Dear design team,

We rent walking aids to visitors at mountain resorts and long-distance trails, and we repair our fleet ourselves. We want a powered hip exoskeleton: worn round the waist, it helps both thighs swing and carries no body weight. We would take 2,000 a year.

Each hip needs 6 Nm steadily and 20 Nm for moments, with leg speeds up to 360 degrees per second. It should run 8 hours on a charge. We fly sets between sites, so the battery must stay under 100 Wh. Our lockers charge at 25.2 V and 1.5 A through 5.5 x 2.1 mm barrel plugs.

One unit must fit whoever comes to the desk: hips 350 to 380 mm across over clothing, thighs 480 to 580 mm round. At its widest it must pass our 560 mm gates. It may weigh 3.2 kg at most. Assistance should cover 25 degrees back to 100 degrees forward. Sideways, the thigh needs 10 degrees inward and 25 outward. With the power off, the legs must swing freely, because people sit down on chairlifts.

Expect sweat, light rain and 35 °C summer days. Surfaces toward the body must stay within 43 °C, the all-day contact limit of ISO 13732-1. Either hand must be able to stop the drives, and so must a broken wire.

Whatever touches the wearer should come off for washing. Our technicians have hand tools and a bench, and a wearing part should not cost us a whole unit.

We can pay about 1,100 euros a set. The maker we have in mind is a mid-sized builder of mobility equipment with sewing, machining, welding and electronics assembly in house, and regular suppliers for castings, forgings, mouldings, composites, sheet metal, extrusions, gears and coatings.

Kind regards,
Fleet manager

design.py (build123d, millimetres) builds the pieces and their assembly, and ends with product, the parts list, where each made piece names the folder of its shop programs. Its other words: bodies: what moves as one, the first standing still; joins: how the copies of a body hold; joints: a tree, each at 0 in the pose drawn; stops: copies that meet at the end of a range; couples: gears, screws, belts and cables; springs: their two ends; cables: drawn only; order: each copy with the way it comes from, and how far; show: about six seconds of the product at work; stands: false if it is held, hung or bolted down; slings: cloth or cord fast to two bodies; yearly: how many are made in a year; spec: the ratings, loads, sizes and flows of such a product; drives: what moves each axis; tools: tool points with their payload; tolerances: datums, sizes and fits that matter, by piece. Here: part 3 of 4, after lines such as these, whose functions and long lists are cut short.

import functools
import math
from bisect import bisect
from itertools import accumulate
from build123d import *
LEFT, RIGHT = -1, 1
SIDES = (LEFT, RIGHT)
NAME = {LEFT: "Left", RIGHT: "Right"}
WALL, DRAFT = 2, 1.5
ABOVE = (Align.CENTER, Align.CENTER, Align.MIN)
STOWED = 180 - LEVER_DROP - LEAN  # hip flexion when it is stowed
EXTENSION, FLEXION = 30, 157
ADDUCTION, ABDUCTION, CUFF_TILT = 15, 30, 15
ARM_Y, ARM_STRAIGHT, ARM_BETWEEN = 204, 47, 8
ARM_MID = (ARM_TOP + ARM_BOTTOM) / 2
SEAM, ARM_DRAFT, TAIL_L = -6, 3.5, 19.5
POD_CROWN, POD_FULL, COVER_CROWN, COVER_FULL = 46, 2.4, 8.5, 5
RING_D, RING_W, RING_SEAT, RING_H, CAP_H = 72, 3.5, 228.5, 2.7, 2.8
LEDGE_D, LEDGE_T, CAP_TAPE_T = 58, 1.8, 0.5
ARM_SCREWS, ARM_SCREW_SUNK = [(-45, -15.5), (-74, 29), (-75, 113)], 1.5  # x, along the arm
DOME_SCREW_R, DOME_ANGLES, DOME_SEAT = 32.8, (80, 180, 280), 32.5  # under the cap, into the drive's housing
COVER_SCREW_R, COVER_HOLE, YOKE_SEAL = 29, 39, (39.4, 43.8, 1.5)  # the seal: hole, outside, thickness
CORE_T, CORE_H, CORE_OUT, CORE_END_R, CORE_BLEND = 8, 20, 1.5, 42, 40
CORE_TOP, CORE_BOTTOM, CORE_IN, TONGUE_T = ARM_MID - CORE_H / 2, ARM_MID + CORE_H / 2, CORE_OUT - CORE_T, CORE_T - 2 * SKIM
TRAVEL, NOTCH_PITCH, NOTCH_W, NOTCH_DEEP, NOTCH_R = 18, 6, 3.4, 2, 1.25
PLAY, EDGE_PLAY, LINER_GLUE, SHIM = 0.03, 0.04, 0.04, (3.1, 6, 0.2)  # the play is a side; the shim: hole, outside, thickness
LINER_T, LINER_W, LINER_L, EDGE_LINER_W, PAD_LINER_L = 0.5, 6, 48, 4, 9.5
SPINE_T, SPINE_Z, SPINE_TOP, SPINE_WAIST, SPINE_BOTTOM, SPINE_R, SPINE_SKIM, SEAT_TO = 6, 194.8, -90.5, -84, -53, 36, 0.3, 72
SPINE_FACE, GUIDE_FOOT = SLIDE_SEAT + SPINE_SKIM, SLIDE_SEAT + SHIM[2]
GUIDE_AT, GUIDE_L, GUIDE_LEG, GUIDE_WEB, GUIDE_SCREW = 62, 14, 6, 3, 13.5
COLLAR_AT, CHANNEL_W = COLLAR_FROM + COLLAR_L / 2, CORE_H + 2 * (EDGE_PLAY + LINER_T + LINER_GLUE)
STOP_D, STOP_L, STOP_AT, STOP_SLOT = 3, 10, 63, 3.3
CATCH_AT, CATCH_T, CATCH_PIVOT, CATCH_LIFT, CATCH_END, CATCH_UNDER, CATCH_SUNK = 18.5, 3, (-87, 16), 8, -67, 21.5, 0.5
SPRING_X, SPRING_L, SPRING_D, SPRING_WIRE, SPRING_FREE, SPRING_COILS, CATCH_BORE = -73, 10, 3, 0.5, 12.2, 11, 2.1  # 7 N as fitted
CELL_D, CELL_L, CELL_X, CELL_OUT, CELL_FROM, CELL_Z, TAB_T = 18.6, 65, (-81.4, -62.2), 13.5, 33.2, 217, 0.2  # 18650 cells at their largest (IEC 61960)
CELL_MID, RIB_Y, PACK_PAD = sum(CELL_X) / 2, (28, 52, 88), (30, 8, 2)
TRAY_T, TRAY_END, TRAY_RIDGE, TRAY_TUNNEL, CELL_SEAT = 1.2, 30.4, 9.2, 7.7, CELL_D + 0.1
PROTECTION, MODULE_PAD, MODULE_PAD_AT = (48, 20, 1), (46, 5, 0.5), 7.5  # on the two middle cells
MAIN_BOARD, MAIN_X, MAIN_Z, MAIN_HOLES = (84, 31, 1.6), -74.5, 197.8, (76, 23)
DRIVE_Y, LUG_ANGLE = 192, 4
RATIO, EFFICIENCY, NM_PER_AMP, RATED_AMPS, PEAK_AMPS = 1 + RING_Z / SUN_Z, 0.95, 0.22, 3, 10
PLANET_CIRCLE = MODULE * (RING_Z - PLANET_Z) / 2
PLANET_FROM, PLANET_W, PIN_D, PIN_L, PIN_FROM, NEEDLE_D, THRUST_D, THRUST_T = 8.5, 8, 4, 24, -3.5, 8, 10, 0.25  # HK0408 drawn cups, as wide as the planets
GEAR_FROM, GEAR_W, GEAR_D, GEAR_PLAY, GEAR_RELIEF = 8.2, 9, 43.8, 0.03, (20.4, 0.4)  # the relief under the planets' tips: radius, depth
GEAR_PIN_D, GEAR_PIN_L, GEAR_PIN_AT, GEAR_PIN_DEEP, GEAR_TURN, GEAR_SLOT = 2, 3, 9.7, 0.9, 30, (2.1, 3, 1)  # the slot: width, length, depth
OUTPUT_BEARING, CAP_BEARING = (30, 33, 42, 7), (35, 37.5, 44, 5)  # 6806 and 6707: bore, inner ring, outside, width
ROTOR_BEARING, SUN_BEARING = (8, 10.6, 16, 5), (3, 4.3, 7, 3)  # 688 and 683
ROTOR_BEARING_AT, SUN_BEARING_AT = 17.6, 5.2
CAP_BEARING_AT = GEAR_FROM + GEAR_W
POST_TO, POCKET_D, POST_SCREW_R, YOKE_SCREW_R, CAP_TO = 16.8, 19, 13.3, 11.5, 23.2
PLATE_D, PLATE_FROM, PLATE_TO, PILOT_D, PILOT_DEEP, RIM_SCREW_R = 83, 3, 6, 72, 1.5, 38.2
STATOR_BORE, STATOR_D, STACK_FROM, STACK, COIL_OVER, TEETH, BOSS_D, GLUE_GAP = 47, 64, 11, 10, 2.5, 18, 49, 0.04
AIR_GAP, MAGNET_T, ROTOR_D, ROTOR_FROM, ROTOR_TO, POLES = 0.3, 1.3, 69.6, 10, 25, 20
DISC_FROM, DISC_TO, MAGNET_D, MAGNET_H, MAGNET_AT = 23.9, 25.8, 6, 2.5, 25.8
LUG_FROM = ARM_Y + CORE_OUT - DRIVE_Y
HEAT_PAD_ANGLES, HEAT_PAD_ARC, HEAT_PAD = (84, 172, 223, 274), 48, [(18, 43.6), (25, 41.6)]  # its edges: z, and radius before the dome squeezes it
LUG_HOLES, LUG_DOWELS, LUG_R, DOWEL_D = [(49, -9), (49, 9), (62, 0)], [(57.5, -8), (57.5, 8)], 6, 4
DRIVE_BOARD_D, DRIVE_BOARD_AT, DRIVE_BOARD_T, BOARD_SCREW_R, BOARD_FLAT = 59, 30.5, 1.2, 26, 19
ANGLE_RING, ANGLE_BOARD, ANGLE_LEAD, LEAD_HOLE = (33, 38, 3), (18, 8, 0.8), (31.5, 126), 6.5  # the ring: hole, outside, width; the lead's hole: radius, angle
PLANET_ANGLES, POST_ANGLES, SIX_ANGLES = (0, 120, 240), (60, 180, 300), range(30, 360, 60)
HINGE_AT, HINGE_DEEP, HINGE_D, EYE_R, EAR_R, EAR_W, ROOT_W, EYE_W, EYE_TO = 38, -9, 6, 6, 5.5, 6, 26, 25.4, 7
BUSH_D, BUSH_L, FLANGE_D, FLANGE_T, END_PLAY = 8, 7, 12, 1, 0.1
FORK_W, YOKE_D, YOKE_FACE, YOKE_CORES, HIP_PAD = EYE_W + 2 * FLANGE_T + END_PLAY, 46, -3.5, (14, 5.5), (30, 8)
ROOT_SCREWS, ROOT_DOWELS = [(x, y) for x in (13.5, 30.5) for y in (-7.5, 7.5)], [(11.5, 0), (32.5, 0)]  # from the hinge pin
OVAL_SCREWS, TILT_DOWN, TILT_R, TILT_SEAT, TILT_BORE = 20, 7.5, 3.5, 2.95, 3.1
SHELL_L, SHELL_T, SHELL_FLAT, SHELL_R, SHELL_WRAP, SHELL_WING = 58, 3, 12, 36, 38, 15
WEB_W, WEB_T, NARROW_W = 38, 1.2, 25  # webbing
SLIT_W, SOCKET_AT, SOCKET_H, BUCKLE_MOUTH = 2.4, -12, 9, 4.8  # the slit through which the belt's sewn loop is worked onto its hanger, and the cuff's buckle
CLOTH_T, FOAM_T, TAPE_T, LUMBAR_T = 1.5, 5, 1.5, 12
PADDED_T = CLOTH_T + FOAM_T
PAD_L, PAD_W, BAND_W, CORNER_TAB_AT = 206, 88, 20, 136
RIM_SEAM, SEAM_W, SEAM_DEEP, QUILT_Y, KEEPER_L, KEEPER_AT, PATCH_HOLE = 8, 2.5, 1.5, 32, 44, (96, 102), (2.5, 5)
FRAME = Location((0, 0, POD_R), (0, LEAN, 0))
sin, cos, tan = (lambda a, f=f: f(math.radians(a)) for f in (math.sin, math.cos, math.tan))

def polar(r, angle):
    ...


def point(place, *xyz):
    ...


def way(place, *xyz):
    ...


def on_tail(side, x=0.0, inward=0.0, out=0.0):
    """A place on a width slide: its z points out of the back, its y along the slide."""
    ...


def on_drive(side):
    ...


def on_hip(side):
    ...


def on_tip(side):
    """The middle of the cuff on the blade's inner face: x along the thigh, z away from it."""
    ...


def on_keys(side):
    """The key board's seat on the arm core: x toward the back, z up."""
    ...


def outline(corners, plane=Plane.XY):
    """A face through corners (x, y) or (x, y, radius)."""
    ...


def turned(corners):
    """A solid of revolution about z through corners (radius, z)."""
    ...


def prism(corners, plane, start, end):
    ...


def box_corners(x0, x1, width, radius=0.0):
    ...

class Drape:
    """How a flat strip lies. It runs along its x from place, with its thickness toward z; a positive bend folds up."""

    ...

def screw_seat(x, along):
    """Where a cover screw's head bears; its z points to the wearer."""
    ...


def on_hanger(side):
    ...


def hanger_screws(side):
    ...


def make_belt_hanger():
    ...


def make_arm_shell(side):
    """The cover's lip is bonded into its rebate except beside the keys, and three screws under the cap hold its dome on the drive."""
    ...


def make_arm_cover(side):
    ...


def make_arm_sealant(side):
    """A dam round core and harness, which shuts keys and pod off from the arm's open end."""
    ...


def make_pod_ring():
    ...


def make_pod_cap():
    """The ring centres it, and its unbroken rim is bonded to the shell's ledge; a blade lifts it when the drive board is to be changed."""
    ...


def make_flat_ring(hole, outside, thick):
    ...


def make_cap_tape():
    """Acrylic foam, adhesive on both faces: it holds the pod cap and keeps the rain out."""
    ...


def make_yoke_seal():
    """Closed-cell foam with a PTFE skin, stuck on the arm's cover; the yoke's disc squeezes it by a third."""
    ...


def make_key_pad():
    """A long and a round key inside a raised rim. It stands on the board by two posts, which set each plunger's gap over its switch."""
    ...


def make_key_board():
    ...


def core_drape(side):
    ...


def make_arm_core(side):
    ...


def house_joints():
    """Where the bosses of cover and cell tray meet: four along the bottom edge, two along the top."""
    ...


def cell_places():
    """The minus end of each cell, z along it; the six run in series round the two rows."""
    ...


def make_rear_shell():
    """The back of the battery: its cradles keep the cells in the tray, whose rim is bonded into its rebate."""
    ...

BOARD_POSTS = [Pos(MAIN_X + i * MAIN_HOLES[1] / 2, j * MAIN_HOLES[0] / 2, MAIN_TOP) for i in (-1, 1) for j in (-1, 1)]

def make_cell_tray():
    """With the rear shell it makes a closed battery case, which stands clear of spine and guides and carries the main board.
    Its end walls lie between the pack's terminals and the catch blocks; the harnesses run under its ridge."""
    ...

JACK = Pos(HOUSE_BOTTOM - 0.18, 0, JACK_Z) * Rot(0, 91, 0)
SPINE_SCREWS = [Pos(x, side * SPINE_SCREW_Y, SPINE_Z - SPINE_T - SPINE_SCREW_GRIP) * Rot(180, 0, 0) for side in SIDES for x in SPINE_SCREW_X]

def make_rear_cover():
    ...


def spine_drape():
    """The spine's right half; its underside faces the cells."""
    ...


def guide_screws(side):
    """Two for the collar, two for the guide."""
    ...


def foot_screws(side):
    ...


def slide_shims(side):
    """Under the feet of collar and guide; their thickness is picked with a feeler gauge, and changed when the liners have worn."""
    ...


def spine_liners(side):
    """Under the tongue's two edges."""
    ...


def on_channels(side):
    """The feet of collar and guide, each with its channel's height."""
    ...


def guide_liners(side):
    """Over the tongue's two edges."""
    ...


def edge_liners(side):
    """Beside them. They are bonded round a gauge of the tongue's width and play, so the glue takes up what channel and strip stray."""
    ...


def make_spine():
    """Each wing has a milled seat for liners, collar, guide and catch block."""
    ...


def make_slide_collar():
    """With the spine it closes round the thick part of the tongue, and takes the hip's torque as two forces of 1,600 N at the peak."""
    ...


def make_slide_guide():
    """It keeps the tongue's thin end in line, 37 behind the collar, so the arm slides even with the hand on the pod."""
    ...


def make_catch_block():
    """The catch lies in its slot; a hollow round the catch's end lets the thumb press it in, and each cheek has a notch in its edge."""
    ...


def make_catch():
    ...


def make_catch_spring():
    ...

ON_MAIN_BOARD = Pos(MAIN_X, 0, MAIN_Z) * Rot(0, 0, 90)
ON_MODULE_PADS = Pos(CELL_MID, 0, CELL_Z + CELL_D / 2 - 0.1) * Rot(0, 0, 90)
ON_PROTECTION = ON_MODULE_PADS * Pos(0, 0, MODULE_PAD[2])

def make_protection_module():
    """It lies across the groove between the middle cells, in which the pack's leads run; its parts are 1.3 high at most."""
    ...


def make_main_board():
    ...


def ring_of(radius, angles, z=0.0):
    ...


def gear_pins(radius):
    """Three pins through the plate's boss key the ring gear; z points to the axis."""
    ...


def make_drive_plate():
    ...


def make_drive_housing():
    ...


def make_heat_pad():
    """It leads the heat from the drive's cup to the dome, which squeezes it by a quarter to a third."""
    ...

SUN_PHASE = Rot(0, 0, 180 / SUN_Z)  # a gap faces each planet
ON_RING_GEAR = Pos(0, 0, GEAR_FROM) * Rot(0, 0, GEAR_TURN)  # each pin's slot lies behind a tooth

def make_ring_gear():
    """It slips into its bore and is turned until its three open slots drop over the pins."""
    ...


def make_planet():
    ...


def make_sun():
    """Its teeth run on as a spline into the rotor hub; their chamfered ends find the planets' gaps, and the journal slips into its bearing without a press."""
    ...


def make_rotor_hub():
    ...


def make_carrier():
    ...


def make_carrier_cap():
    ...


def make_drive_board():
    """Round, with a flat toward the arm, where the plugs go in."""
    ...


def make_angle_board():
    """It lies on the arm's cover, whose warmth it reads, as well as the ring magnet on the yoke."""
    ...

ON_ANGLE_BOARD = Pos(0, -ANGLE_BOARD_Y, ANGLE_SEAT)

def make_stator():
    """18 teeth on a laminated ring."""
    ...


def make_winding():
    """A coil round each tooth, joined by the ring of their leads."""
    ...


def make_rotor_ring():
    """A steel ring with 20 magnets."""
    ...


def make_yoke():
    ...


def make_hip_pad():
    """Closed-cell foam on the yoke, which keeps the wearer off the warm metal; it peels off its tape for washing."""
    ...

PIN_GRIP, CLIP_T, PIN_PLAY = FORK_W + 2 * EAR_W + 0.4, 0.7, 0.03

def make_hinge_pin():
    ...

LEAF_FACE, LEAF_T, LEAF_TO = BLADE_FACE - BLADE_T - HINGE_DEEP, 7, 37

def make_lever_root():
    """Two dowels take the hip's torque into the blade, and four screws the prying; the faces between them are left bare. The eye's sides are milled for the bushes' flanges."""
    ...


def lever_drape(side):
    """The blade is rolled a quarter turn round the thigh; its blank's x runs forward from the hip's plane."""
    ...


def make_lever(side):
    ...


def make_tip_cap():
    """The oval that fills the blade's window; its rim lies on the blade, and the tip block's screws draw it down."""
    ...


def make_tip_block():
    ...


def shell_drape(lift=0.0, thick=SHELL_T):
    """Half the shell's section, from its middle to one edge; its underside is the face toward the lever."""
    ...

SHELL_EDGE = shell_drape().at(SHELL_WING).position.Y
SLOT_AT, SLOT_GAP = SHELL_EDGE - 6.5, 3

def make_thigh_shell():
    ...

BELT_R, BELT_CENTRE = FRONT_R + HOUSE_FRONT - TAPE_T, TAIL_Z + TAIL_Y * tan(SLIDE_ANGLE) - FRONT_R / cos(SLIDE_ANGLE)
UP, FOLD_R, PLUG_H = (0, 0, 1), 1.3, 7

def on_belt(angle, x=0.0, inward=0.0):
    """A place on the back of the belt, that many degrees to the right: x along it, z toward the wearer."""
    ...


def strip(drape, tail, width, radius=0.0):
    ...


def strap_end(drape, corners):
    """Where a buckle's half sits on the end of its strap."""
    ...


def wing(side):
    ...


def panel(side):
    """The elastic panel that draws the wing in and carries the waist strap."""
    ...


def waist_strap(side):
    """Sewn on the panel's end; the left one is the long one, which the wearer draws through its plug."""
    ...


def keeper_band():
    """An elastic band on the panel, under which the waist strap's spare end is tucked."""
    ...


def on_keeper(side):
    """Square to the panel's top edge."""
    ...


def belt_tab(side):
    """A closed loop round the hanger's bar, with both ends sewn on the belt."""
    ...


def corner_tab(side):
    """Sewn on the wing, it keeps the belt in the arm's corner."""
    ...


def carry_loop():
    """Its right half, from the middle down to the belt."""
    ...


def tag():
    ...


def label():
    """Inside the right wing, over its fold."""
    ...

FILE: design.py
def patch():
    """Its right half, on the lumbar pad's face."""
    return strip(Drape(on_belt(0, -52, PADDED_T + LUMBAR_T), 0.5).bend(1.5, 2.4, LUMBAR_R - LUMBAR_T - 0.5), 1.5, 20, 1)


def on_cuff(side):
    return FRAME * on_tip(side)


def shell_liner():
    """Its half, from the middle of the shell outward."""
    return strip(shell_drape(SHELL_T + TAPE_T, FOAM_T - TAPE_T), FOAM_T, SHELL_L - 4, 3)


def liner_tape():
    """Half the hook-and-loop tape between shell and liner."""
    return strip(shell_drape(SHELL_T, TAPE_T), 3, SHELL_L - 8, 3)


def anchor_strap(side):
    """Sewn into a loop round the bar of the shell's inner slot; its slack lies in a fold on the pad."""
    bar, bulge = shell_drape().at(SHELL_WING - 6).position.Z, SHELL_EDGE - SLOT_AT + 0.2 - WEB_T / 2
    start = on_cuff(side) * Location(Plane((0, side * (SLOT_AT + 1.5 * WEB_T + 0.02), bar - 24), x_dir=UP, z_dir=(0, -side, 0)))
    slant = (bulge - 0.02 - (3 + WEB_T) * (1 - cos(45))) / sin(45)
    drape = Drape(start, WEB_T).bend(8, -45, 1.5).bend(slant, 45, 1.5).bend(6.8, 180, bulge / 2)
    drape.onto((0, 0, WEB_T + PADDED_T + 2 * (WEB_T + 2 * FOLD_R)), (0, 0, -1), 3)
    return strip(drape.bend(38, 180, FOLD_R).bend(35, -180, FOLD_R), 32, WEB_W)


def on_wing():
    """On the shell's outer wing: x toward its edge, z off its face."""
    return shell_drape().at(0, 0, 0) * Rot(180, 0, 0) * Pos(-6, 0, 0)


def socket_strap():
    """One closed loop, round the socket's bar and the shell's. Its two ends lap by 23 under the socket, and are bar-tacked through all three plies."""
    wing, end, round_bar = on_wing(), 18, 1.6
    top = 3 * WEB_T + SOCKET_H
    drape = Drape(wing * Pos(end, 0, 2 * WEB_T) * Rot(0, 180, 0), WEB_T).bend(end - SOCKET_AT - 3.1 - WEB_T - FOLD_R, -90, FOLD_R)
    drape.bend(top - 2 * WEB_T - FOLD_R, 180, round_bar).bend(top - WEB_T - FOLD_R, 90, FOLD_R)
    drape.bend(11.4 - SOCKET_AT + 0.1 - FOLD_R, SHELL_WRAP - 90, 1.5).bend(9, 180, 3)
    drape.onto(point(wing, 0, 0, 3 * WEB_T), way(wing, 0, 0, -1), 1.5)
    return strip(drape, point(wing.inverse(), *drape.at(0).position).X - SOCKET_AT - 7, WEB_W)


def thigh_pad(side):
    if side == LEFT:
        drape = Drape(Pos(-192.9, -24, 0) * Rot(0, 0, -96), PADDED_T)
    else:
        drape = Drape(Pos(-222, 22, 0) * Rot(0, 0, 90), PADDED_T).bend(72, 38, 20).bend(24, -46, 24)
    return drape, box_corners(0, PAD_L, PAD_W, 20)


def buckle_neck(side):
    """The buckle strap from the pad's free end to the plug."""
    return Drape(thigh_pad(side)[0].on(-1, PAD_L - 31, 0, PADDED_T), WEB_T).bend(32, -9, 10)


def on_plug(side):
    return buckle_neck(side).at(6, 0, WEB_T)


def buckle_strap(side):
    """It goes round the plug's bar, and its spare end lies folded on the pad: the cuff closes on thighs of 470 to 590 round."""
    band = thigh_pad(side)[0].on(-1, 0, 0, PADDED_T + 2 * WEB_T)
    drape = buckle_neck(side).bend(9.4, 90, FOLD_R).bend(PLUG_H - 2 * FOLD_R, 90, FOLD_R).bend(4, 44, 3)
    return strip(drape.onto(band.position, way(band, 0, 0, -1), 3).bend(60, -180, FOLD_R), 50, WEB_W)


def pad_band(side):
    return strip(Drape(thigh_pad(side)[0].on(-1, PAD_L - 32 - BAND_W / 2, 0, PADDED_T) * Rot(0, 0, 90) * Pos(1 - PAD_W / 2, 0, 0), WEB_T), PAD_W - 2, BAND_W, 1)


def make_cloth(drape, corners, both=False):
    """A blank as it lies; both: the blank is half, and is mirrored."""
    sheet = drape.solid(corners)
    with BuildPart() as cloth:
        add(sheet)
        if both:
            mirror(about=Plane.YZ)
    return cloth.part


def halved(drape, corners):
    """The same blank with square corners at its start, where its mirror image meets it."""
    return drape, [c[:2] if c[0] == 0 else c for c in corners]


def wing_cloth(side):
    return Drape.layer(*wing(side), 0, CLOTH_T)


def wing_foam(side):
    """Knit-faced, like all the foam that touches the wearer."""
    return Drape.layer(*wing(side), CLOTH_T, FOAM_T)


def thigh_cloth(side):
    return Drape.layer(*thigh_pad(side), FOAM_T, CLOTH_T)


def thigh_foam(side):
    return Drape.layer(*thigh_pad(side), 0, FOAM_T)


def make_wing(side):
    return make_cloth(*wing_cloth(side))


def make_wing_foam(side):
    return make_cloth(*wing_foam(side))


def make_panel(side):
    return make_cloth(*panel(side))


def make_waist_strap(side):
    return make_cloth(*waist_strap(side))


def make_keeper_band():
    return make_cloth(*keeper_band())


def make_belt_tab():
    return make_cloth(*belt_tab(RIGHT))


def make_corner_tab(side):
    return make_cloth(*corner_tab(side))


def make_carry_loop():
    return make_cloth(*carry_loop(), both=True)


def make_tag():
    return make_cloth(*tag())


def make_label():
    return make_cloth(*label())


def make_patch():
    cloth = make_cloth(*halved(*patch()), both=True)
    with BuildPart() as piece:
        add(cloth)
        with Locations((0, PATCH_HOLE[1])):
            Hole(PATCH_HOLE[0] / 2)
    return piece.part


def make_shell_liner():
    return make_cloth(*halved(*shell_liner()), both=True)


def make_liner_tape():
    return make_cloth(*halved(*liner_tape()), both=True)


def make_anchor_strap(side):
    return make_cloth(*anchor_strap(side))


def make_socket_strap():
    return make_cloth(*socket_strap())


def make_thigh_pad(side):
    return make_cloth(*thigh_cloth(side))


def make_thigh_foam(side):
    return make_cloth(*thigh_foam(side))


def make_buckle_strap():
    return make_cloth(*buckle_strap(LEFT))


def make_pad_band():
    return make_cloth(*pad_band(LEFT))


def belt_sector(r0, r1, x0, x1, angle):
    """A curved slab about the belt's centre, in the frame."""
    section = Pos(0, 0, BELT_CENTRE) * Rot(angle, 0, 0) * outline([(x0, r0), (x1, r0), (x1, r1), (x0, r1)], Plane.XZ)
    return Solid.revolve(section, 2 * angle, Axis((0, 0, BELT_CENTRE), (-1, 0, 0)))


LUMBAR_R = BELT_R - PADDED_T


def lumbar_plan():
    half = [(-121, 109, 26), (-58, 109, 30), (-25, 88, 22), (-25, 48, 30), (-36, 18, 40)]
    return outline(half + [(x, -y, r) for x, y, r in half[::-1]], Plane.XY.offset(145))


def lumbar_seams():
    """The seam of the bound rim, and two quilting seams between its top and bottom."""
    outer, inner = (Face(lumbar_plan().outer_wire().offset_2d(-RIM_SEAM - more)) for more in (0, SEAM_W))
    fields = inner.cut(*(Pos(0, side * QUILT_Y, 0) * Box(300, SEAM_W, 400) for side in SIDES))
    return Solid.extrude(outer.cut(*fields.faces()), (0, 0, 45)) & belt_sector(LUMBAR_R - LUMBAR_T - 1, LUMBAR_R - LUMBAR_T + SEAM_DEEP, -130, 0, 24)


def make_lumbar_pad():
    """Mesh-faced foam, pressed to its curve."""
    seams = lumbar_seams()
    with BuildPart() as pad:
        add(Solid.extrude_taper(lumbar_plan(), (0, 0, 45), -3))
        add(belt_sector(LUMBAR_R - LUMBAR_T, LUMBAR_R, -130, 0, 24), mode=Mode.INTERSECT)
        fillet(pad.faces().sort_by(SortBy.AREA)[-2:].sort_by(Axis.Z)[0].edges(), 7)
        add(seams, mode=Mode.SUBTRACT)
    return pad.part


def make_belt_tape():
    with BuildPart() as tape:
        add(belt_sector(BELT_R, BELT_R + TAPE_T, -80, -55, 14))
    return tape.part


# Bought parts, to their catalogue sizes
def make_screw(head, d, length):
    """head: "sunk" ISO 10642, "pan" ISO 7045 or "tapping"."""
    tip = [(0, -length), (0.2, -length), (d / 2, 0.8 * d - length)] if head == "tapping" else [(0, -length), (d * 0.39, -length), (d / 2, 0.11 * d - length)]
    top = {"sunk": 0, "pan": 0.82 * d, "tapping": 0.83 * d}[head]
    r = {"sunk": 1.12 * d, "pan": d, "tapping": 0.95 * d}[head]
    crown = [(d / 2, d / 2 - r), (r, 0)] if head == "sunk" else [(d / 2, 0), (r, 0), (r, 0.45 * top), (0.62 * r, top)]
    with BuildPart() as screw:
        with BuildSketch(Plane.XZ):
            add(outline([*tip, *crown, (0, top)]))
        revolve()
        with BuildSketch(Plane.XY.offset(top)):
            if head == "sunk":
                RegularPolygon(0.32 * d, 6, major_radius=False)
            else:
                Rectangle(1.05 * d, 0.25 * d)
                Rectangle(0.25 * d, 1.05 * d)
        extrude(amount=-0.44 * d, mode=Mode.SUBTRACT)
    return screw.part


def make_round(d, length, hole=0.0, edge=0.0):
    """A dowel, bush, magnet or bearing ring, standing on z = 0."""
    with BuildPart() as part:
        Cylinder(d / 2, length, align=ABOVE)
        if edge:
            chamfer(part.edges().filter_by(GeomType.CIRCLE), edge)
        if hole:
            Hole(hole / 2)
    return part.part


def make_hinge_bush():
    """Its flange lies under z = 0."""
    hole = (HINGE_D + PIN_PLAY) / 2
    with BuildPart() as bush:
        add(turned([(hole, -FLANGE_T), (FLANGE_D / 2, -FLANGE_T), (FLANGE_D / 2, 0), (BUSH_D / 2, 0), (BUSH_D / 2, BUSH_L - FLANGE_T), (hole, BUSH_L - FLANGE_T)]))
    return bush.part


def make_angle_magnet():
    with BuildPart() as ring:
        add(make_flat_ring(*ANGLE_RING))
        chamfer(ring.edges().filter_by(GeomType.CIRCLE), 0.3)
    return ring.part


def make_bearing(sizes):
    """Inner ring; outer ring with its seals."""
    hole, inner, outside, width = sizes
    return make_round(inner, width, hole), make_round(outside, width, inner + 0.4, 0.3)


def make_clip():
    with BuildPart() as clip:
        with BuildSketch():
            Circle(5.5)
            Circle(2.5, mode=Mode.SUBTRACT)
            Polygon((0, -2), (6, -2.2), (6, 2.2), (0, 2), align=None, mode=Mode.SUBTRACT)
        extrude(amount=CLIP_T)
    return clip.part


def make_cell():
    r = CELL_D / 2
    with BuildPart() as cell:
        add(turned([(0, 0), (r - 0.4, 0), (r, 0.5), (r, CELL_L - 1.7), (r - 0.4, CELL_L - 1.2), (3.3, CELL_L - 1.2), (3.3, CELL_L), (0, CELL_L)]))
    return cell.part


def cell_link():
    """A nickel strip folded to a V between two cells of a row, at the right kink."""
    outer = on_tail(RIGHT, 0, CELL_FROM + CELL_L, CELL_OUT)
    near = [Vector(CELL_L / 2, CELL_Z + z) for z in (4, -8)]
    far = [Vector(*tuple(point(outer, 0, 0, z))[1:]) for z in (-8, 4)]
    inward = Vector(*tuple(way(outer, 0, -TAB_T, 0))[1:])
    return [tuple(p)[:2] for p in (*near, *far, far[1] + inward, far[0] + inward + Vector(0, TAB_T), near[1] + Vector(TAB_T, TAB_T), near[0] + Vector(TAB_T, 0))]


def make_cell_link():
    with BuildPart() as link:
        add(prism(cell_link(), Plane.YZ, -4, 4))
    return link.part


def make_strip(length):
    with BuildPart() as tab:
        Box(length, 8, TAB_T, align=ABOVE)
    return tab.part


def make_tape(length, width, thick):
    with BuildPart() as tape:
        Box(length, width, thick, align=ABOVE)
    return tape.part


def make_jack():
    with BuildPart() as jack:
        add(turned([(0, -13), (3.25, -13), (3.25, -8), (4, -8), (4, 0), (5, 0), (5, 2), (2.85, 2), (2.85, -7), (1, -7), (1, 0), (0, 0)]))
    return jack.part


def make_jack_plug():
    with BuildPart() as plug:
        add(turned([(1.1, -3), (2.6, -3), (2.9, -2.2), (2.9, 2), (5.5, 2), (5.5, 3.2, 0.5), (0, 3.2), (0, 2), (1.1, 2)]))
    return plug.part


def make_jack_nut():
    with BuildPart() as nut:
        with BuildSketch():
            RegularPolygon(6.5, 6, major_radius=False)
            Circle(4, mode=Mode.SUBTRACT)
        extrude(amount=4)
    return nut.part


def make_waist_plug():
    """A side-release buckle's plug: ladder for the webbing, two sprung prongs and a guide, along +x."""
    half = NARROW_W / 2 + 4.5
    with BuildPart() as plug:
        with BuildSketch():
            add(outline(box_corners(0, 16, 2 * half, 3)))
            with Locations((4.5, 0), (10.5, 0)):
                Rectangle(3, NARROW_W + 1, mode=Mode.SUBTRACT)
        extrude(amount=8)
        with BuildSketch(Plane.XY.offset(1.8)):
            for e in (-1, 1):
                add(outline([(15, e * (half - 3)), (25, e * (half - 3.5)), (25, e * (half - 1)), (31, e * (half - 2), 4), (38, e * (half - 7), 0.6), (26, e * (half - 6.5), 5), (15, e * (half - 6))]))
            add(outline(box_corners(15, 35, 5, 1)))
        extrude(amount=4.4)
    return plug.part


def make_waist_socket():
    """Its socket: the bar at x = 0, the mouth toward +x, a finger notch each side."""
    half = NARROW_W / 2 + 3
    with BuildPart() as socket:
        with BuildSketch():
            add(outline(box_corners(0, 32, 2 * half, 3)))
            with Locations((4.5, 0)):
                Rectangle(3, NARROW_W + 1, mode=Mode.SUBTRACT)
            with Locations((18, -half - 3), (18, half + 3)):
                Circle(7, mode=Mode.SUBTRACT)
        extrude(amount=8)
        with Locations((21, 0, 4)):
            Box(24, 2 * half - 2.4, 4.8, mode=Mode.SUBTRACT)
    return socket.part

def make_cuff_plug():
    """The cuff buckle's loose half: a ladder for the webbing with a finger tab, then a ribbed tongue between two sprung prongs, whose barbs catch in the socket's sides."""
    half, thick, ladder, end = WEB_W / 2 + 4, BUCKLE_MOUTH - 0.4, 9, 30
    with BuildPart() as plug:
        with BuildSketch():
            add(outline([(0, half, 3), (0, -half - 5, 1.5), (6, -half - 5, 1.5), (ladder, -half), (ladder, half)]))
            with Locations((4.5, 0)):
                Rectangle(3, WEB_W + 1, mode=Mode.SUBTRACT)
        extrude(amount=PLUG_H)
        with BuildSketch(Plane.XY.offset((PLUG_H - thick) / 2)):
            add(outline(box_corners(ladder - 2, end, 2 * half - 10, 1.5)))
            for e in (-1, 1):
                add(outline([(ladder - 2, e * half), (22, e * half), (22, e * (half + 1.8)), (24, e * (half + 1.8), 2), (end, e * (half - 1), 0.6), (end, e * (half - 2.5), 0.6), (ladder - 2, e * (half - 2.5))]))
            with Locations((end - 4, 0)):
                Rectangle(2, WEB_W - 8, mode=Mode.SUBTRACT)
        extrude(amount=thick)
        with Locations((16.5, 0, (PLUG_H + thick) / 2)):
            with GridLocations(0, 11, 1, 3):
                Box(12, 8.5, 5, mode=Mode.SUBTRACT)
    return plug.part


def make_cuff_socket():
    """Its fixed half: a flat case, open toward +x, with a thumb rest; a notch in each side bares a barb, which the fingers press in."""
    with BuildPart() as socket:
        with BuildSketch():
            add(outline(box_corners(0, 31, WEB_W + 12, 4)))
            with Locations((4.5, 0)):
                Rectangle(3, WEB_W + 1, mode=Mode.SUBTRACT)
        extrude(amount=SOCKET_H)
        chamfer(socket.faces().sort_by(Axis.Z)[-1].outer_wire().edges(), 1.5)
        with Locations((23, 0, 3.6)):
            Box(30, WEB_W + 8.4, BUCKLE_MOUTH, mode=Mode.SUBTRACT)
        with Locations((13.6, 0, SOCKET_H / 2)):
            with GridLocations(0, WEB_W + 14, 1, 2):
                Box(9.2, 9, SOCKET_H, mode=Mode.SUBTRACT)
        with BuildSketch(Plane.XY.offset(SOCKET_H)):
            with Locations((18, WEB_W / 2 - 5)):
                RectangleRounded(20, 13, 5)
        extrude(amount=1.2)
    return socket.part


if __name__ == "__main__":
    flip = Rot(180, 0, 0)
    drives, hips, tips, tails = ([FRAME * place(side) for side in SIDES] for place in (on_drive, on_hip, on_tip, on_tail))
    both = lambda frames, *places: [frame * place for frame in frames for place in places]
    each = lambda places: [FRAME * place for side in SIDES for place in places(side)]
    at = lambda z: Pos(0, 0, z)
    hinge = Pos(HINGE_AT, 0, HINGE_DEEP)
    across = hinge * Rot(-90, 0, 0)
    hinges = [hip * hinge * Rot(-side * 90, 0, 0) for hip, side in zip(hips, SIDES)]  # the pins go in from behind the thigh, clear of the blade's roll
    planets = lambda z: [Rot(0, 0, a) * Pos(PLANET_CIRCLE, 0, z) for a in PLANET_ANGLES]
    outer_sides = [tip * Rot(0, 0, 90 + 90 * side) for tip, side in zip(tips, SIDES)]
    output_inner, output_outer = make_bearing(OUTPUT_BEARING)
    cap_inner, cap_outer = make_bearing(CAP_BEARING)
    rotor_inner, rotor_outer = make_bearing(ROTOR_BEARING)
    sun_inner, sun_outer = make_bearing(SUN_BEARING)
    copies = lambda piece, places: [place * piece for place in places]
    assembly = Compound(children=[
        FRAME * spine_drape().place * make_spine(),  # Spine-1
        FRAME * make_rear_cover(),  # Rear cover-1
        FRAME * make_rear_shell(),  # Rear shell-1
        FRAME * make_cell_tray(),  # Cell tray-1
        *copies(make_slide_collar(), each(lambda side: [on_channels(side)[0][0]])),  # Slide collar
        *copies(make_slide_guide(), each(lambda side: [on_channels(side)[1][0]])),  # Slide guide
        *copies(make_screw("sunk", 3, 12), each(lambda side: [p * flip for p in guide_screws(side)])),  # Guide screw
        *copies(make_flat_ring(*SHIM), each(slide_shims)),  # Slide shim
        *copies(make_tape(LINER_W, LINER_L, LINER_T), each(spine_liners)),  # Slide liner
        *copies(make_tape(LINER_W, PAD_LINER_L, LINER_T), each(guide_liners)),  # Guide liner
        *copies(make_tape(EDGE_LINER_W, PAD_LINER_L, LINER_T), each(edge_liners)),  # Edge liner
        *copies(make_round(STOP_D, STOP_L, 0, 0.35), each(lambda side: [on_tail(side, ARM_MID, STOP_AT, SPINE_FACE - SPINE_T)])),  # Stop pin
        *copies(make_catch_block(), each(lambda side: [on_tail(side, 0, CATCH_AT)])),  # Catch block
        *copies(make_screw("sunk", 3, 12), each(lambda side: [p * flip for p in foot_screws(side)])),  # Foot screw
        *copies(make_catch(), each(lambda side: [on_tail(side, 0, CATCH_AT) * Rot(90, 0, 0) * at(-CATCH_T / 2)])),  # Catch
        *copies(make_round(2, 20, 0, 0.25), each(lambda side: [on_tail(side, CATCH_PIVOT[0], CATCH_AT, CATCH_PIVOT[1]) * Rot(90, 0, 0) * at(-10)])),  # Catch pin
        *copies(make_catch_spring(), each(lambda side: [on_tail(side, SPRING_X, CATCH_AT, CATCH_UNDER - SPRING_L)])),  # Catch spring
        FRAME * ON_MAIN_BOARD * make_main_board(),  # Main board-1
        *copies(make_screw("tapping", 2.2, 6.5), [FRAME * p * at(-MAIN_BOARD[2]) * flip for p in BOARD_POSTS]),  # Main board screw
        *copies(make_screw("sunk", 3, 8), both([FRAME], *SPINE_SCREWS)),  # Spine screw
        *copies(make_screw("tapping", 2.2, 9.5), [FRAME * p * at(-1.5) * flip for p in house_joints()]),  # Housing screw
        FRAME * JACK * make_jack(),  # Charge socket-1
        FRAME * JACK * at(-WALL - 4) * make_jack_nut(),  # Socket nut-1
        FRAME * JACK * make_jack_plug(),  # Socket plug-1
        *copies(make_cell(), both([FRAME], *cell_places())),  # Cell
        *copies(make_cell_link(), [FRAME * Pos(x, 0, 0) * Rot(0, 0, turn) for x in CELL_X for turn in (0, 180)]),  # Cell link
        FRAME * on_tail(RIGHT, CELL_MID, CELL_FROM, CELL_OUT) * Rot(-90, 0, 0) * make_strip(28),  # Cell bridge-1
        *copies(make_strip(12), [FRAME * on_tail(LEFT, x, CELL_FROM, CELL_OUT + 2) * Rot(90, 0, 90) for x in CELL_X]),  # Cell tab
        *copies(make_tape(*PACK_PAD), each(lambda side: [on_tail(side, CELL_MID, TRAY_END + TRAY_T, CELL_OUT + 0.5) * Rot(side * 90, 0, 0)])),  # Pack pad
        *copies(make_tape(*MODULE_PAD), [FRAME * ON_MODULE_PADS * Pos(0, j * MODULE_PAD_AT) for j in (1, -1)]),  # Module pad
        FRAME * ON_PROTECTION * make_protection_module(),  # Protection module-1
        FRAME * core_drape(LEFT).place * make_arm_core(LEFT),  # Left arm core-1
        FRAME * core_drape(RIGHT).place * make_arm_core(RIGHT),  # Right arm core-1
        FRAME * make_arm_shell(LEFT),  # Left arm shell-1
        FRAME * make_arm_shell(RIGHT),  # Right arm shell-1
        FRAME * make_arm_cover(LEFT),  # Left arm cover-1
        FRAME * make_arm_cover(RIGHT),  # Right arm cover-1
        FRAME * make_arm_sealant(LEFT),  # Left arm sealant-1
        FRAME * make_arm_sealant(RIGHT),  # Right arm sealant-1
        *copies(make_screw("tapping", 2.2, 13), each(lambda side: [Pos(p.X, side * p.Y, p.Z) * Rot(side * 90, 0, 0) for p in (screw_seat(*spot).position for spot in ARM_SCREWS)])),  # Arm screw
        *copies(make_screw("pan", 2.5, 6), both(drives, *(p * flip for p in ring_of(COVER_SCREW_R, POST_ANGLES, -0.3)))),  # Pod screw
        *copies(make_screw("sunk", 2, 8), both(drives, *ring_of(DOME_SCREW_R, DOME_ANGLES, RING_SEAT - DRIVE_Y - 0.06))),  # Dome screw
        *copies(make_pod_ring(), both(drives, at(RING_SEAT - DRIVE_Y))),  # Pod ring
        *copies(make_cap_tape(), both(drives, at(RING_SEAT - DRIVE_Y))),  # Cap tape
        *copies(make_pod_cap(), both(drives, at(RING_SEAT - DRIVE_Y + CAP_TAPE_T))),  # Pod cap
        *copies(make_yoke_seal(), both(drives, at(ARM_Y + SEAM - COVER_CROWN - DRIVE_Y + 0.05) * flip)),  # Yoke seal
        *copies(make_key_board(), each(lambda side: [on_keys(side)])),  # Key board
        *copies(make_key_pad(), each(lambda side: [on_keys(side)])),  # Key pad
        *copies(make_belt_hanger(), each(lambda side: [on_hanger(side)])),  # Belt hanger
        *copies(make_screw("pan", 2.5, 10), each(hanger_screws)),  # Hanger screw
        *copies(make_drive_plate(), drives),  # Drive plate
        *copies(make_drive_housing(), drives),  # Drive housing
        *copies(make_heat_pad(), both(drives, *(Rot(0, 0, a - HEAT_PAD_ARC / 2) for a in HEAT_PAD_ANGLES))),  # Heat pad
        *copies(make_screw("sunk", 2.5, 10), both(drives, *(p * flip for p in ring_of(RIM_SCREW_R, SIX_ANGLES, PLATE_FROM + 0.05)))),  # Rim screw
        *copies(make_screw("sunk", 4, 14), both(drives, *(Pos(x, y, LUG_FROM - CORE_T) * flip for x, y in LUG_HOLES))),  # Lug screw
        *copies(make_round(DOWEL_D, 10, 0, 0.4), both(drives, *(Pos(x, y, LUG_FROM - 5) for x, y in LUG_DOWELS))),  # Lug dowel
        *copies(make_angle_board(), both(drives, ON_ANGLE_BOARD)),  # Angle board
        *copies(make_stator(), both(drives, at(STACK_FROM))),  # Stator
        *copies(make_winding(), both(drives, at(STACK_FROM))),  # Winding
        *copies(make_drive_board(), both(drives, at(DRIVE_BOARD_AT))),  # Drive board
        *copies(make_screw("pan", 2, 5), both(drives, *ring_of(BOARD_SCREW_R, POST_ANGLES, DRIVE_BOARD_AT + DRIVE_BOARD_T))),  # Drive board screw
        *copies(make_ring_gear(), both(drives, ON_RING_GEAR)),  # Ring gear
        *copies(make_round(GEAR_PIN_D, GEAR_PIN_L, 0, 0.2), both(drives, *gear_pins(GEAR_D / 2 - GEAR_PIN_DEEP + GEAR_PIN_L))),  # Ring gear pin
        *copies(output_outer, hips),  # Output bearing outer
        *copies(output_inner, hips),  # Output bearing inner
        *copies(cap_outer, both(hips, at(CAP_BEARING_AT))),  # Cap bearing outer
        *copies(cap_inner, both(hips, at(CAP_BEARING_AT))),  # Cap bearing inner
        *copies(make_carrier(), hips),  # Carrier
        *copies(make_carrier_cap(), hips),  # Carrier cap
        *copies(make_screw("sunk", 3, 12), both(hips, *ring_of(POST_SCREW_R, POST_ANGLES, CAP_TO - 0.04))),  # Cap screw
        *copies(make_round(PIN_D, PIN_L, 0, 0.4), both(hips, *planets(PIN_FROM))),  # Planet pin
        *copies(make_round(NEEDLE_D, PLANET_W, PIN_D + 0.02, 0.3), both(hips, *planets(PLANET_FROM))),  # Needle bearing
        *copies(make_round(THRUST_D, THRUST_T, PIN_D + 0.1), both(hips, *planets(GEAR_FROM), *planets(POST_TO - THRUST_T))),  # Thrust washer
        *copies(make_planet(), both(hips, *planets(PLANET_FROM))),  # Planet
        *copies(make_sun(), both(hips, SUN_PHASE)),  # Sun
        *copies(sun_outer, both(hips, at(SUN_BEARING_AT))),  # Sun bearing outer
        *copies(sun_inner, both(hips, at(SUN_BEARING_AT))),  # Sun bearing inner
        *copies(rotor_outer, both(hips, at(ROTOR_BEARING_AT))),  # Rotor bearing outer
        *copies(rotor_inner, both(hips, at(ROTOR_BEARING_AT))),  # Rotor bearing inner
        *copies(make_rotor_hub(), both(hips, SUN_PHASE)),  # Rotor hub
        *copies(make_rotor_ring(), both(hips, at(ROTOR_FROM))),  # Rotor ring
        *copies(make_round(MAGNET_D, MAGNET_H, 0, 0.18), both(hips, at(MAGNET_AT))),  # Encoder magnet
        *copies(make_yoke(), hips),  # Yoke
        *copies(make_angle_magnet(), both(hips, at(YOKE_FACE))),  # Angle magnet
        *copies(make_screw("sunk", 3, 16), both(hips, *(p * flip for p in ring_of(YOKE_SCREW_R, SIX_ANGLES, HINGE_DEEP + 0.04)))),  # Yoke screw
        *copies(make_round(HIP_PAD[0], TAPE_T), both(hips, at(HINGE_DEEP) * flip)),  # Hip tape
        *copies(make_hip_pad(), both(hips, at(HINGE_DEEP - TAPE_T) * flip)),  # Hip pad
        *copies(make_hinge_pin(), both(hinges, at(0.2 - PIN_GRIP / 2))),  # Hinge pin
        *copies(make_clip(), both(hinges, at(0.22 + PIN_GRIP / 2))),  # Hinge clip
        *copies(make_lever_root(), both(hips, hinge)),  # Lever root
        *copies(make_hinge_bush(), both(hips, across * at(-EYE_W / 2), across * at(EYE_W / 2) * flip)),  # Hinge bush
        *copies(make_screw("sunk", 4, 12), both(hips, *(hinge * Pos(x, y, LEAF_FACE - LEAF_T) * flip for x, y in ROOT_SCREWS))),  # Root screw
        *copies(make_round(DOWEL_D, 10, 0, 0.4), both(hips, *(hinge * Pos(x, y, LEAF_FACE - 5.5) for x, y in ROOT_DOWELS))),  # Root dowel
        FRAME * lever_drape(LEFT).place * make_lever(LEFT),  # Left lever-1
        FRAME * lever_drape(RIGHT).place * make_lever(RIGHT),  # Right lever-1
        *copies(make_tip_cap(), tips),  # Tip cap
        *copies(make_tip_block(), tips),  # Tip block
        *copies(make_screw("tapping", 2.2, 6.5), both(tips, *(Pos(e * OVAL_SCREWS / 2, 0, -1.8) * flip for e in (-1, 1)))),  # Tip screw
        *copies(make_round(3, 22, 0, 0.35), both(tips, at(-TILT_DOWN) * Rot(90, 0, 0) * at(-11))),  # Tilt pin
        *copies(make_thigh_shell(), tips),  # Thigh shell
        *copies(make_liner_tape(), both(tips, liner_tape()[0].place)),  # Liner tape
        *copies(make_shell_liner(), both(tips, shell_liner()[0].place)),  # Shell liner
        *copies(make_socket_strap(), both(outer_sides, socket_strap()[0].place)),  # Socket strap
        *copies(make_cuff_socket(), both(outer_sides, on_wing() * Pos(SOCKET_AT, 0, 3 * WEB_T))),  # Cuff socket
        anchor_strap(LEFT)[0].place * make_anchor_strap(LEFT),  # Left anchor strap-1
        anchor_strap(RIGHT)[0].place * make_anchor_strap(RIGHT),  # Right anchor strap-1
        thigh_cloth(LEFT)[0].place * make_thigh_pad(LEFT),  # Left thigh pad-1
        thigh_foam(LEFT)[0].place * make_thigh_foam(LEFT),  # Left thigh foam-1
        thigh_cloth(RIGHT)[0].place * make_thigh_pad(RIGHT),  # Right thigh pad-1
        thigh_foam(RIGHT)[0].place * make_thigh_foam(RIGHT),  # Right thigh foam-1
        *copies(make_pad_band(), [pad_band(side)[0].place for side in SIDES]),  # Pad band
        *copies(make_buckle_strap(), [buckle_strap(side)[0].place for side in SIDES]),  # Buckle strap
        *copies(make_cuff_plug(), [on_plug(side) for side in SIDES]),  # Cuff plug
        FRAME * make_belt_tape(),  # Belt tape-1
        wing_cloth(LEFT)[0].place * make_wing(LEFT),  # Left wing-1
        wing_foam(LEFT)[0].place * make_wing_foam(LEFT),  # Left wing foam-1
        wing_cloth(RIGHT)[0].place * make_wing(RIGHT),  # Right wing-1
        wing_foam(RIGHT)[0].place * make_wing_foam(RIGHT),  # Right wing foam-1
        FRAME * make_lumbar_pad(),  # Lumbar pad-1
        panel(LEFT)[0].place * make_panel(LEFT),  # Left panel-1
        panel(RIGHT)[0].place * make_panel(RIGHT),  # Right panel-1
        *copies(make_keeper_band(), [on_keeper(side) for side in SIDES]),  # Keeper band
        *copies(make_belt_tab(), [belt_tab(side)[0].place for side in SIDES]),  # Belt tab
        corner_tab(LEFT)[0].place * make_corner_tab(LEFT),  # Left corner tab-1
        corner_tab(RIGHT)[0].place * make_corner_tab(RIGHT),  # Right corner tab-1
        waist_strap(LEFT)[0].place * make_waist_strap(LEFT),  # Left waist strap-1
        waist_strap(RIGHT)[0].place * make_waist_strap(RIGHT),  # Right waist strap-1
        strap_end(*waist_strap(LEFT)) * make_waist_plug(),  # Waist plug-1
        strap_end(*waist_strap(RIGHT)) * make_waist_socket(),  # Waist socket-1
        carry_loop()[0].place * make_carry_loop(),  # Carry loop-1
        tag()[0].place * make_tag(),  # Tag-1
        label()[0].place * make_label(),  # Label-1
        patch()[0].place * make_patch(),  # Patch-1
    ])

GREY, BLACK, CLOTH = "#4a4e57 plastic", "#17181a plastic", "#141416 fabric"
ALU, STRONG_ALU, BLACK_ALU = "aluminium 6061-T6", "aluminium 7075-T6", "#202124 paint"


def made(name, material, finish, **more):
    return {name: {"folder": name.lower().replace(" ", "_"), "material": material, "finish": finish, **more}}


def pair(name, material, finish, **more):
    return {k: v for side in SIDES for k, v in made(f"{NAME[side]} {name}", material, finish, **more).items()}


def bought(name, what, **more):
    return {name: {"bought": what, **more}}


def bearing(name, what, grams=None):
    more = [{"material": "bearing steel 100Cr6", "finish": "steel", "grams": g} for g in grams] if grams else [{}, {}]
    return {**bought(f"{name} inner", what, **more[0]), **bought(f"{name} outer", what, **more[1])}


def liner(name, width, length, grams):
    """Its steel back is bonded with epoxy; the bronze and PTFE face bears 250 MPa."""
    return bought(name, f"steel-backed bronze bearing strip (DU) {width} x {length} x {LINER_T}", material="steel DC01", finish="#5a6a62 paint", grams=grams)


def ours(side, *pieces):
    """The copies on one side: a piece's name, or its name and how many a side has."""
    found = []
    for piece in pieces:
        name, count = piece if isinstance(piece, tuple) else (piece, 1)
        found += [f"{NAME[side]} {name}-1"] if name[0].islower() else [f"{name}-{k + 1 + count * (side == RIGHT)}" for k in range(count)]
    return found


def all_of(name, count):
    return [f"{name}-{k + 1}" for k in range(count)]


def xyz(v):
    return [round(c, 4) for c in v]


MOTOR = f"frameless outer-rotor BLDC motor {STATOR_D} x {STACK}, {TEETH} slots {POLES} poles, 24 V {PEAK_AMPS} A peak, {NM_PER_AMP} Nm/A, with thermistor"
SEALANT = "polyurethane sealant, 0.6 ml, as it sets"
RATED_NM, PEAK_NM = (round(amps * NM_PER_AMP * RATIO * EFFICIENCY) for amps in (RATED_AMPS, PEAK_AMPS))
pieces = {
    **made("Spine", STRONG_ALU, "aluminium"), **made("Rear cover", "PC-ABS V0", GREY), **made("Rear shell", "PC-ABS V0", GREY), **made("Cell tray", "PC-ABS V0", BLACK), **made("Slide guide", ALU, "aluminium"), **made("Slide collar", STRONG_ALU, "aluminium"),
    **made("Catch block", ALU, "#34363b paint"), **made("Catch", "stainless steel 420", "stainless steel"), **made("Catch spring", "stainless steel 304", "stainless steel"),
    **made("Main board", "FR4", "green plastic"), **made("Drive board", "FR4", "green plastic"), **made("Key board", "FR4", "green plastic"), **made("Angle board", "FR4", "green plastic"),
    **made("Protection module", "FR4", "green plastic"),
    **pair("arm core", STRONG_ALU, "aluminium"), **pair("arm shell", "PC-ABS", GREY), **pair("arm cover", "PC-ABS", "#2b2d32 plastic"),
    **made("Pod ring", "PC-ABS", "#a3261f plastic"), **made("Pod cap", "PC-ABS", "#45484c plastic"), **made("Belt hanger", "stainless spring steel 301", "stainless steel"),
    **made("Key pad", "TPU", "#6a6d75 plastic"),  # 60 Shore A, translucent
    **made("Cap tape", "foam", BLACK), **made("Yoke seal", "foam", BLACK), **made("Hip pad", "foam", BLACK),
    **made("Drive plate", ALU, "aluminium"), **made("Drive housing", "aluminium A380", BLACK_ALU),
    **made("Ring gear", "case-hardening steel 16MnCr5", "steel"), **made("Planet", "case-hardening steel 16MnCr5", "steel"), **made("Sun", "case-hardening steel 16MnCr5", "steel"),
    **made("Carrier", STRONG_ALU, "aluminium"), **made("Carrier cap", STRONG_ALU, "aluminium"), **made("Rotor hub", STRONG_ALU, "aluminium"),
    **made("Yoke", "aluminium A380", BLACK_ALU), **made("Hinge pin", "stainless steel 420", "stainless steel"), **made("Lever root", ALU, BLACK_ALU),
    **pair("lever", ALU, "#555961 paint"), **made("Tip cap", "PA6-GF30", GREY), **made("Tip block", "PA6-GF30", GREY), **made("Thigh shell", "PA6-GF30", BLACK),
    **made("Shell liner", "foam", CLOTH), **made("Socket strap", "fabric", CLOTH), **pair("anchor strap", "fabric", CLOTH), **pair("thigh pad", "fabric", CLOTH), **pair("thigh foam", "foam", CLOTH), **pair("wing foam", "foam", CLOTH),
    **made("Pad band", "fabric", CLOTH), **made("Buckle strap", "fabric", CLOTH), **pair("wing", "fabric", CLOTH), **made("Lumbar pad", "foam", CLOTH), **pair("panel", "fabric", CLOTH),
    **made("Belt tab", "fabric", CLOTH), **pair("corner tab", "fabric", CLOTH), **pair("waist strap", "fabric", CLOTH), **made("Carry loop", "fabric", CLOTH), **made("Tag", "fabric", "#d8431c fabric"), **made("Label", "fabric", "#3c3c3e fabric"), **made("Patch", "fabric", CLOTH),
    **made("Keeper band", "fabric", "#1e1e21 fabric"),
    # Every screw that goes into metal comes with a locking patch.
    **bought("Guide screw", "ISO10642 M3x12"), **bought("Foot screw", "ISO10642 M3x12"), **bought("Spine screw", "ISO10642 M3x8"), **bought("Cap screw", "ISO10642 M3x12"),
    **bought("Yoke screw", "ISO10642 M3x16"), **bought("Rim screw", "ISO10642 M2.5x10"), **bought("Lug screw", "ISO10642 M4x14"), **bought("Root screw", "ISO10642 M4x12"),
    **bought("Pod screw", "ISO7045 M2.5x6"), **bought("Dome screw", "ISO10642 M2x8"), **bought("Hanger screw", "ISO7045 M2.5x10"), **bought("Drive board screw", "ISO7045 M2x5"),
    **bought("Housing screw", "TAPPING 2.2x9.5"), **bought("Arm screw", "TAPPING 2.2x13"), **bought("Tip screw", "TAPPING 2.2x6.5"), **bought("Main board screw", "TAPPING 2.2x6.5"),
    **liner("Slide liner", LINER_W, LINER_L, 1), **liner("Guide liner", LINER_W, PAD_LINER_L, 0.2), **liner("Edge liner", EDGE_LINER_W, PAD_LINER_L, 0.13),
    **bought("Slide shim", "shim washer DIN 988 3 x 6, 0.1 to 0.3 in steps of 0.05", material="spring steel", finish="steel", grams=0.03),
    **bought("Left arm sealant", SEALANT, material="rubber", finish="black rubber", grams=0.7), **bought("Right arm sealant", SEALANT, material="rubber", finish="black rubber", grams=0.7),
    **bought("Heat pad", "self-adhesive graphite-over-foam thermal gasket, wedge section 7 x 6, 32 long", material="foam", finish="#303236 plastic", grams=0.4),
    **bought("Encoder magnet", "MAGNET 6x2.5"),  # magnetised across its diameter
    **bought("Angle magnet", "NdFeB ring magnet 38 x 33 x 3, magnetised across its diameter", material="mild steel S235", finish="chrome", grams=6),
    **bought("Stop pin", "ISO2338 3x10"), **bought("Catch pin", "ISO2338 2x20"), **bought("Ring gear pin", "ISO2338 2x3"), **bought("Lug dowel", "ISO2338 4x10"), **bought("Root dowel", "ISO2338 4x10"), **bought("Hinge clip", "DIN6799 5"),
    **bought("Planet pin", "hardened and ground dowel pin 4 h6 x 24, 60 HRC", material="bearing steel 100Cr6", finish="steel", grams=2.3),
    **bought("Tilt pin", "hinge pin 3 x 22 with one knurled end, for plastics", material="stainless steel 303", finish="stainless steel", grams=1.2),
    **bought("Charge socket", "JACK 5.5x2.1"), **bought("Socket nut", "ISO4035 M8x1"), **bought("Cell", "lithium-ion cell 18650, 3.6 V 2.9 Ah, 15 A", material="steel DC01", finish="#2f8f6a paint", grams=45),
    **bought("Socket plug", "dust plug for a 5.5 x 2.1 socket", material="silicone", finish="black rubber", grams=0.3),
    **bought("Cell link", "nickel-plated steel strip 8 x 0.2, folded", material="steel DC01", finish="steel", grams=0.4),
    **bought("Cell bridge", "nickel-plated steel strip 8 x 0.2 x 28", material="steel DC01", finish="steel", grams=0.4),
    **bought("Cell tab", "nickel-plated steel strip 8 x 0.2 x 12", material="steel DC01", finish="steel", grams=0.15),
    **bought("Pack pad", "self-adhesive flame-retardant foam tape 8 x 2", material="foam", finish=CLOTH, grams=0.1),
    **bought("Module pad", "double-sided flame-retardant foam tape 5 x 0.5", material="foam", finish=CLOTH, grams=0.1),
    **bought("Stator", MOTOR + ": stator", material="electrical steel M270-35A", finish="#2f5d3f paint", grams=60),
    **bought("Winding", MOTOR + ": stator", material="copper", finish="copper", grams=42),
    **bought("Rotor ring", MOTOR + ": rotor", material="mild steel S235", finish="blackened steel", grams=46),
    **bearing("Output bearing", "ball bearing 6806-2RS 30x42x7", (8, 17)), **bearing("Cap bearing", "ball bearing 6707-ZZ 35x44x5", (5, 10)),
    **bearing("Rotor bearing", "BEARING 688"), **bearing("Sun bearing", "BEARING 683"),
    **bought("Needle bearing", "drawn cup needle roller bearing HK0408 4x8x8", material="bearing steel 100Cr6", finish="steel", grams=1.6),
    **bought("Thrust washer", "hardened shim washer 4.1 x 10 x 0.25", material="spring steel", finish="steel", grams=0.13),
    **bought("Hinge bush", "PTFE-lined wrapped flanged bush 6x8x7, flange 12 x 1", material="phosphor bronze", finish="bronze", grams=1.6),
    **bought("Cuff socket", "side-release buckle 38 mm, socket", material="acetal (POM)", finish=BLACK, grams=7), **bought("Cuff plug", "side-release buckle 38 mm, plug", material="acetal (POM)", finish=BLACK, grams=7),
    **bought("Waist socket", "side-release buckle 25 mm, socket", material="acetal (POM)", finish=BLACK, grams=5), **bought("Waist plug", "side-release buckle 25 mm, plug", material="acetal (POM)", finish=BLACK, grams=5),
    **bought("Belt tape", "self-adhesive hook-and-loop tape 25 mm", material="fabric", finish=CLOTH, grams=3),
    **bought("Hip tape", "self-adhesive hook-and-loop disc 30 mm", material="fabric", finish=CLOTH, grams=0.5),
    **bought("Liner tape", "self-adhesive hook-and-loop tape 50 mm", material="fabric", finish=CLOTH, grams=2.7),
}
WORD = {LEFT: "left", RIGHT: "right"}
STANDING = -STOWED  # the hip joint's value with the thigh straight down
DOWN, BACK = way(FRAME, 1, 0, 0), way(FRAME, 0, 0, 1)


def put(copies, toward, travel):
    return {"put": copies, "from": xyz(toward), "travel": travel}


def threaded(copies):
    return {"put": copies, "in_place": "threaded"}


def planets_of(side):
    """Each planet with its needle bearing."""
    return list(zip(ours(side, ("Planet", 3)), ours(side, ("Needle bearing", 3))))


def lined_channels(side):
    """Collar and guide, each with its two liners over the tongue and its two beside it."""
    over, beside = ours(side, ("Guide liner", 4)), ours(side, ("Edge liner", 4))
    return [(channel, over[2 * k:2 * k + 2] + beside[2 * k:2 * k + 2]) for k, channel in enumerate(ours(side, "Slide collar", "Slide guide"))]


def side_bodies(side):
    n = WORD[side]
    return {
        f"{n} arm": ours(side, "arm core", "arm shell", "arm cover", "arm sealant", ("Arm screw", 3), ("Pod screw", 3), ("Dome screw", 3), "Pod ring", "Cap tape", "Pod cap", "Yoke seal", "Key board", "Key pad", "Belt hanger", ("Hanger screw", 2), "Drive plate", "Drive housing",
                         ("Heat pad", 4), ("Rim screw", 6), ("Lug screw", 3), ("Lug dowel", 2), "Stator", "Winding", "Angle board", "Drive board", ("Drive board screw", 3), "Ring gear", ("Ring gear pin", 3), "Output bearing outer", "Cap bearing outer"),
        f"{n} catch": ours(side, "Catch"),
        f"{n} carrier": ours(side, "Carrier", "Carrier cap", ("Cap screw", 3), ("Planet pin", 3), ("Thrust washer", 6), "Output bearing inner", "Cap bearing inner", "Sun bearing outer", "Rotor bearing outer", "Yoke", "Angle magnet", ("Yoke screw", 6), "Hip tape", "Hip pad", "Hinge pin", "Hinge clip"),
        **{f"{n} planet {k + 1}": list(planet) for k, planet in enumerate(planets_of(side))},
        f"{n} rotor": ours(side, "Rotor hub", "Sun", "Rotor ring", "Encoder magnet", "Sun bearing inner", "Rotor bearing inner"),
        f"{n} lever": ours(side, "Lever root", ("Hinge bush", 2), ("Root screw", 4), ("Root dowel", 2), "lever", "Tip cap", "Tip block", ("Tip screw", 2), "Tilt pin"),
        f"{n} cuff": ours(side, "Thigh shell", "Liner tape", "Shell liner", "Socket strap", "Cuff socket", "anchor strap", "thigh pad", "thigh foam", "Pad band", "Buckle strap", "Cuff plug")}

def side_joins(side):
    # The two large bearings take retaining compound as well as their press, since the plate's seats widen as it warms.
    with_one = [("Catch pin", "Catch block", "press"), ("Key board", "arm core", "glue"), ("Key pad", "arm shell", "glue"), ("Pod ring", "arm shell", "glue"), ("Cap tape", "arm shell", "glue"), ("Pod cap", "Cap tape", "glue"),
                ("Yoke seal", "arm cover", "glue"), ("Angle board", "arm cover", "glue"), ("Angle magnet", "Yoke", "glue"), ("Hip tape", "Yoke", "glue"), ("Hip pad", "Hip tape", "glue"),
                ("arm shell", "arm cover", "glue"), ("arm cover", "arm core", "glue"), ("arm sealant", "arm core", "glue"),  # all three with polyurethane sealant, which a blade parts
                ("Ring gear", "Drive plate", "glue"), ("Output bearing outer", "Drive plate", "press"), ("Cap bearing outer", "Drive plate", "press"), ("Stator", "Drive plate", "glue"),
                ("Output bearing inner", "Carrier", "press"), ("Cap bearing inner", "Carrier cap", "press"), ("Sun bearing outer", "Carrier", "press"), ("Rotor bearing outer", "Carrier cap", "glue"),
                ("Sun", "Rotor hub", "glue"), ("Rotor ring", "Rotor hub", "glue"), ("Encoder magnet", "Rotor hub", "glue"), ("Sun bearing inner", "Sun", "glue"), ("Rotor bearing inner", "Rotor hub", "press"),
                ("Tilt pin", "Tip block", "press"), ("Liner tape", "Thigh shell", "glue"), ("Shell liner", "Liner tape", "glue"), ("anchor strap", "thigh pad", "sew"), ("Pad band", "thigh pad", "sew"), ("Buckle strap", "thigh pad", "sew"),
                ("thigh foam", "thigh pad", "glue"), ("wing foam", "wing", "glue"), ("panel", "wing", "sew"), ("waist strap", "panel", "sew"), ("Belt tab", "panel", "sew"), ("Keeper band", "panel", "sew"), ("corner tab", "wing", "sew"),
                ("Cuff plug", "Buckle strap", "sew"),  # the plug's ladder grips the strap, which the wearer draws to length
                ("corner tab", "arm cover", "glue")]  # by hook-and-loop tape, so that the belt comes off
    joins = [[*ours(side, a, b), how] for a, b, how in with_one]
    for pressed, count, seat in (("Hinge bush", 2, "Lever root"), ("Root dowel", 2, "Lever root"), ("Lug dowel", 2, "Drive housing"), ("Planet pin", 3, "Carrier"), ("Ring gear pin", 3, "Drive plate")):
        joins += [[copy, *ours(side, seat), "press"] for copy in ours(side, (pressed, count))]
    joins += [[needles, planet, "press"] for planet, needles in planets_of(side)]
    joins += [[strip, "Spine-1", "glue"] for strip in ours(side, ("Slide liner", 2))] + [[strip, channel, "glue"] for channel, strips in lined_channels(side) for strip in strips]
    joins += [[pad, *ours(side, "Drive housing"), "glue"] for pad in ours(side, ("Heat pad", 4))]
    joins += [[*ours(side, "Stop pin"), "Spine-1", "press"], [*ours(side, "Pack pad"), "Cell tray-1", "glue"]]
    # Only the belt tape's loop half is sewn to the wings, and the lumbar pad is on hook-and-loop too
    return joins + [[*ours(side, "wing"), sewn, "sew"] for sewn in ("Belt tape-1", "Carry loop-1")] + [["Lumbar pad-1", *ours(side, "wing foam"), "glue"]]


def side_joints(side):
    n, hip, tail = WORD[side], FRAME * on_hip(side), FRAME * on_tail(side)
    hinge = lambda name, on, moves, at, axis, **more: {"name": f"{n} {name}", "type": "hinge", "on": on if on == "frame" else f"{n} {on}", "moves": f"{n} {moves}", "at": xyz(at), "axis": xyz(axis), **more}
    across, worn = (0, 1, 0), {f"{n} hip": STANDING}
    return [
        {"name": f"{n} width", "type": "slide", "on": "frame", "moves": f"{n} arm", "at": xyz(point(tail, ARM_MID, -side * (COLLAR_AT + GUIDE_AT) / 2, CORE_IN + CORE_T / 2)), "axis": xyz(way(tail, 0, side, 0)), "range": [0, TRAVEL],
         "after": {f"{n} catch": CATCH_LIFT}, "holds_by": ours(side, "Catch", "arm core")},
        hinge("catch", "frame", "catch", point(tail, CATCH_PIVOT[0], -side * CATCH_AT, CATCH_PIVOT[1]), way(tail, 0, 1, 0), range=[0, CATCH_LIFT]),
        hinge("hip", "arm", "carrier", hip.position, across, range=[STANDING - EXTENSION, STANDING + FLEXION], lifted=True),
        *(hinge(f"planet {k + 1}", "carrier", f"planet {k + 1}", point(hip, *polar(PLANET_CIRCLE, a), PLANET_FROM + PLANET_W / 2), across) for k, a in enumerate(PLANET_ANGLES)),
        hinge("rotor", "carrier", "rotor", point(hip, 0, 0, ROTOR_BEARING_AT), across),
        hinge("abduction", "carrier", "lever", point(hip, HINGE_AT, 0, HINGE_DEEP), way(hip, 0, -1, 0), range=[-ADDUCTION, ABDUCTION], after=worn, holds_by="load", lifted=True),
        hinge("cuff tilt", "lever", "cuff", point(on_cuff(side), 0, 0, -TILT_DOWN), across, range=[-CUFF_TILT, CUFF_TILT], after=worn, holds_by="load", lifted=True)]
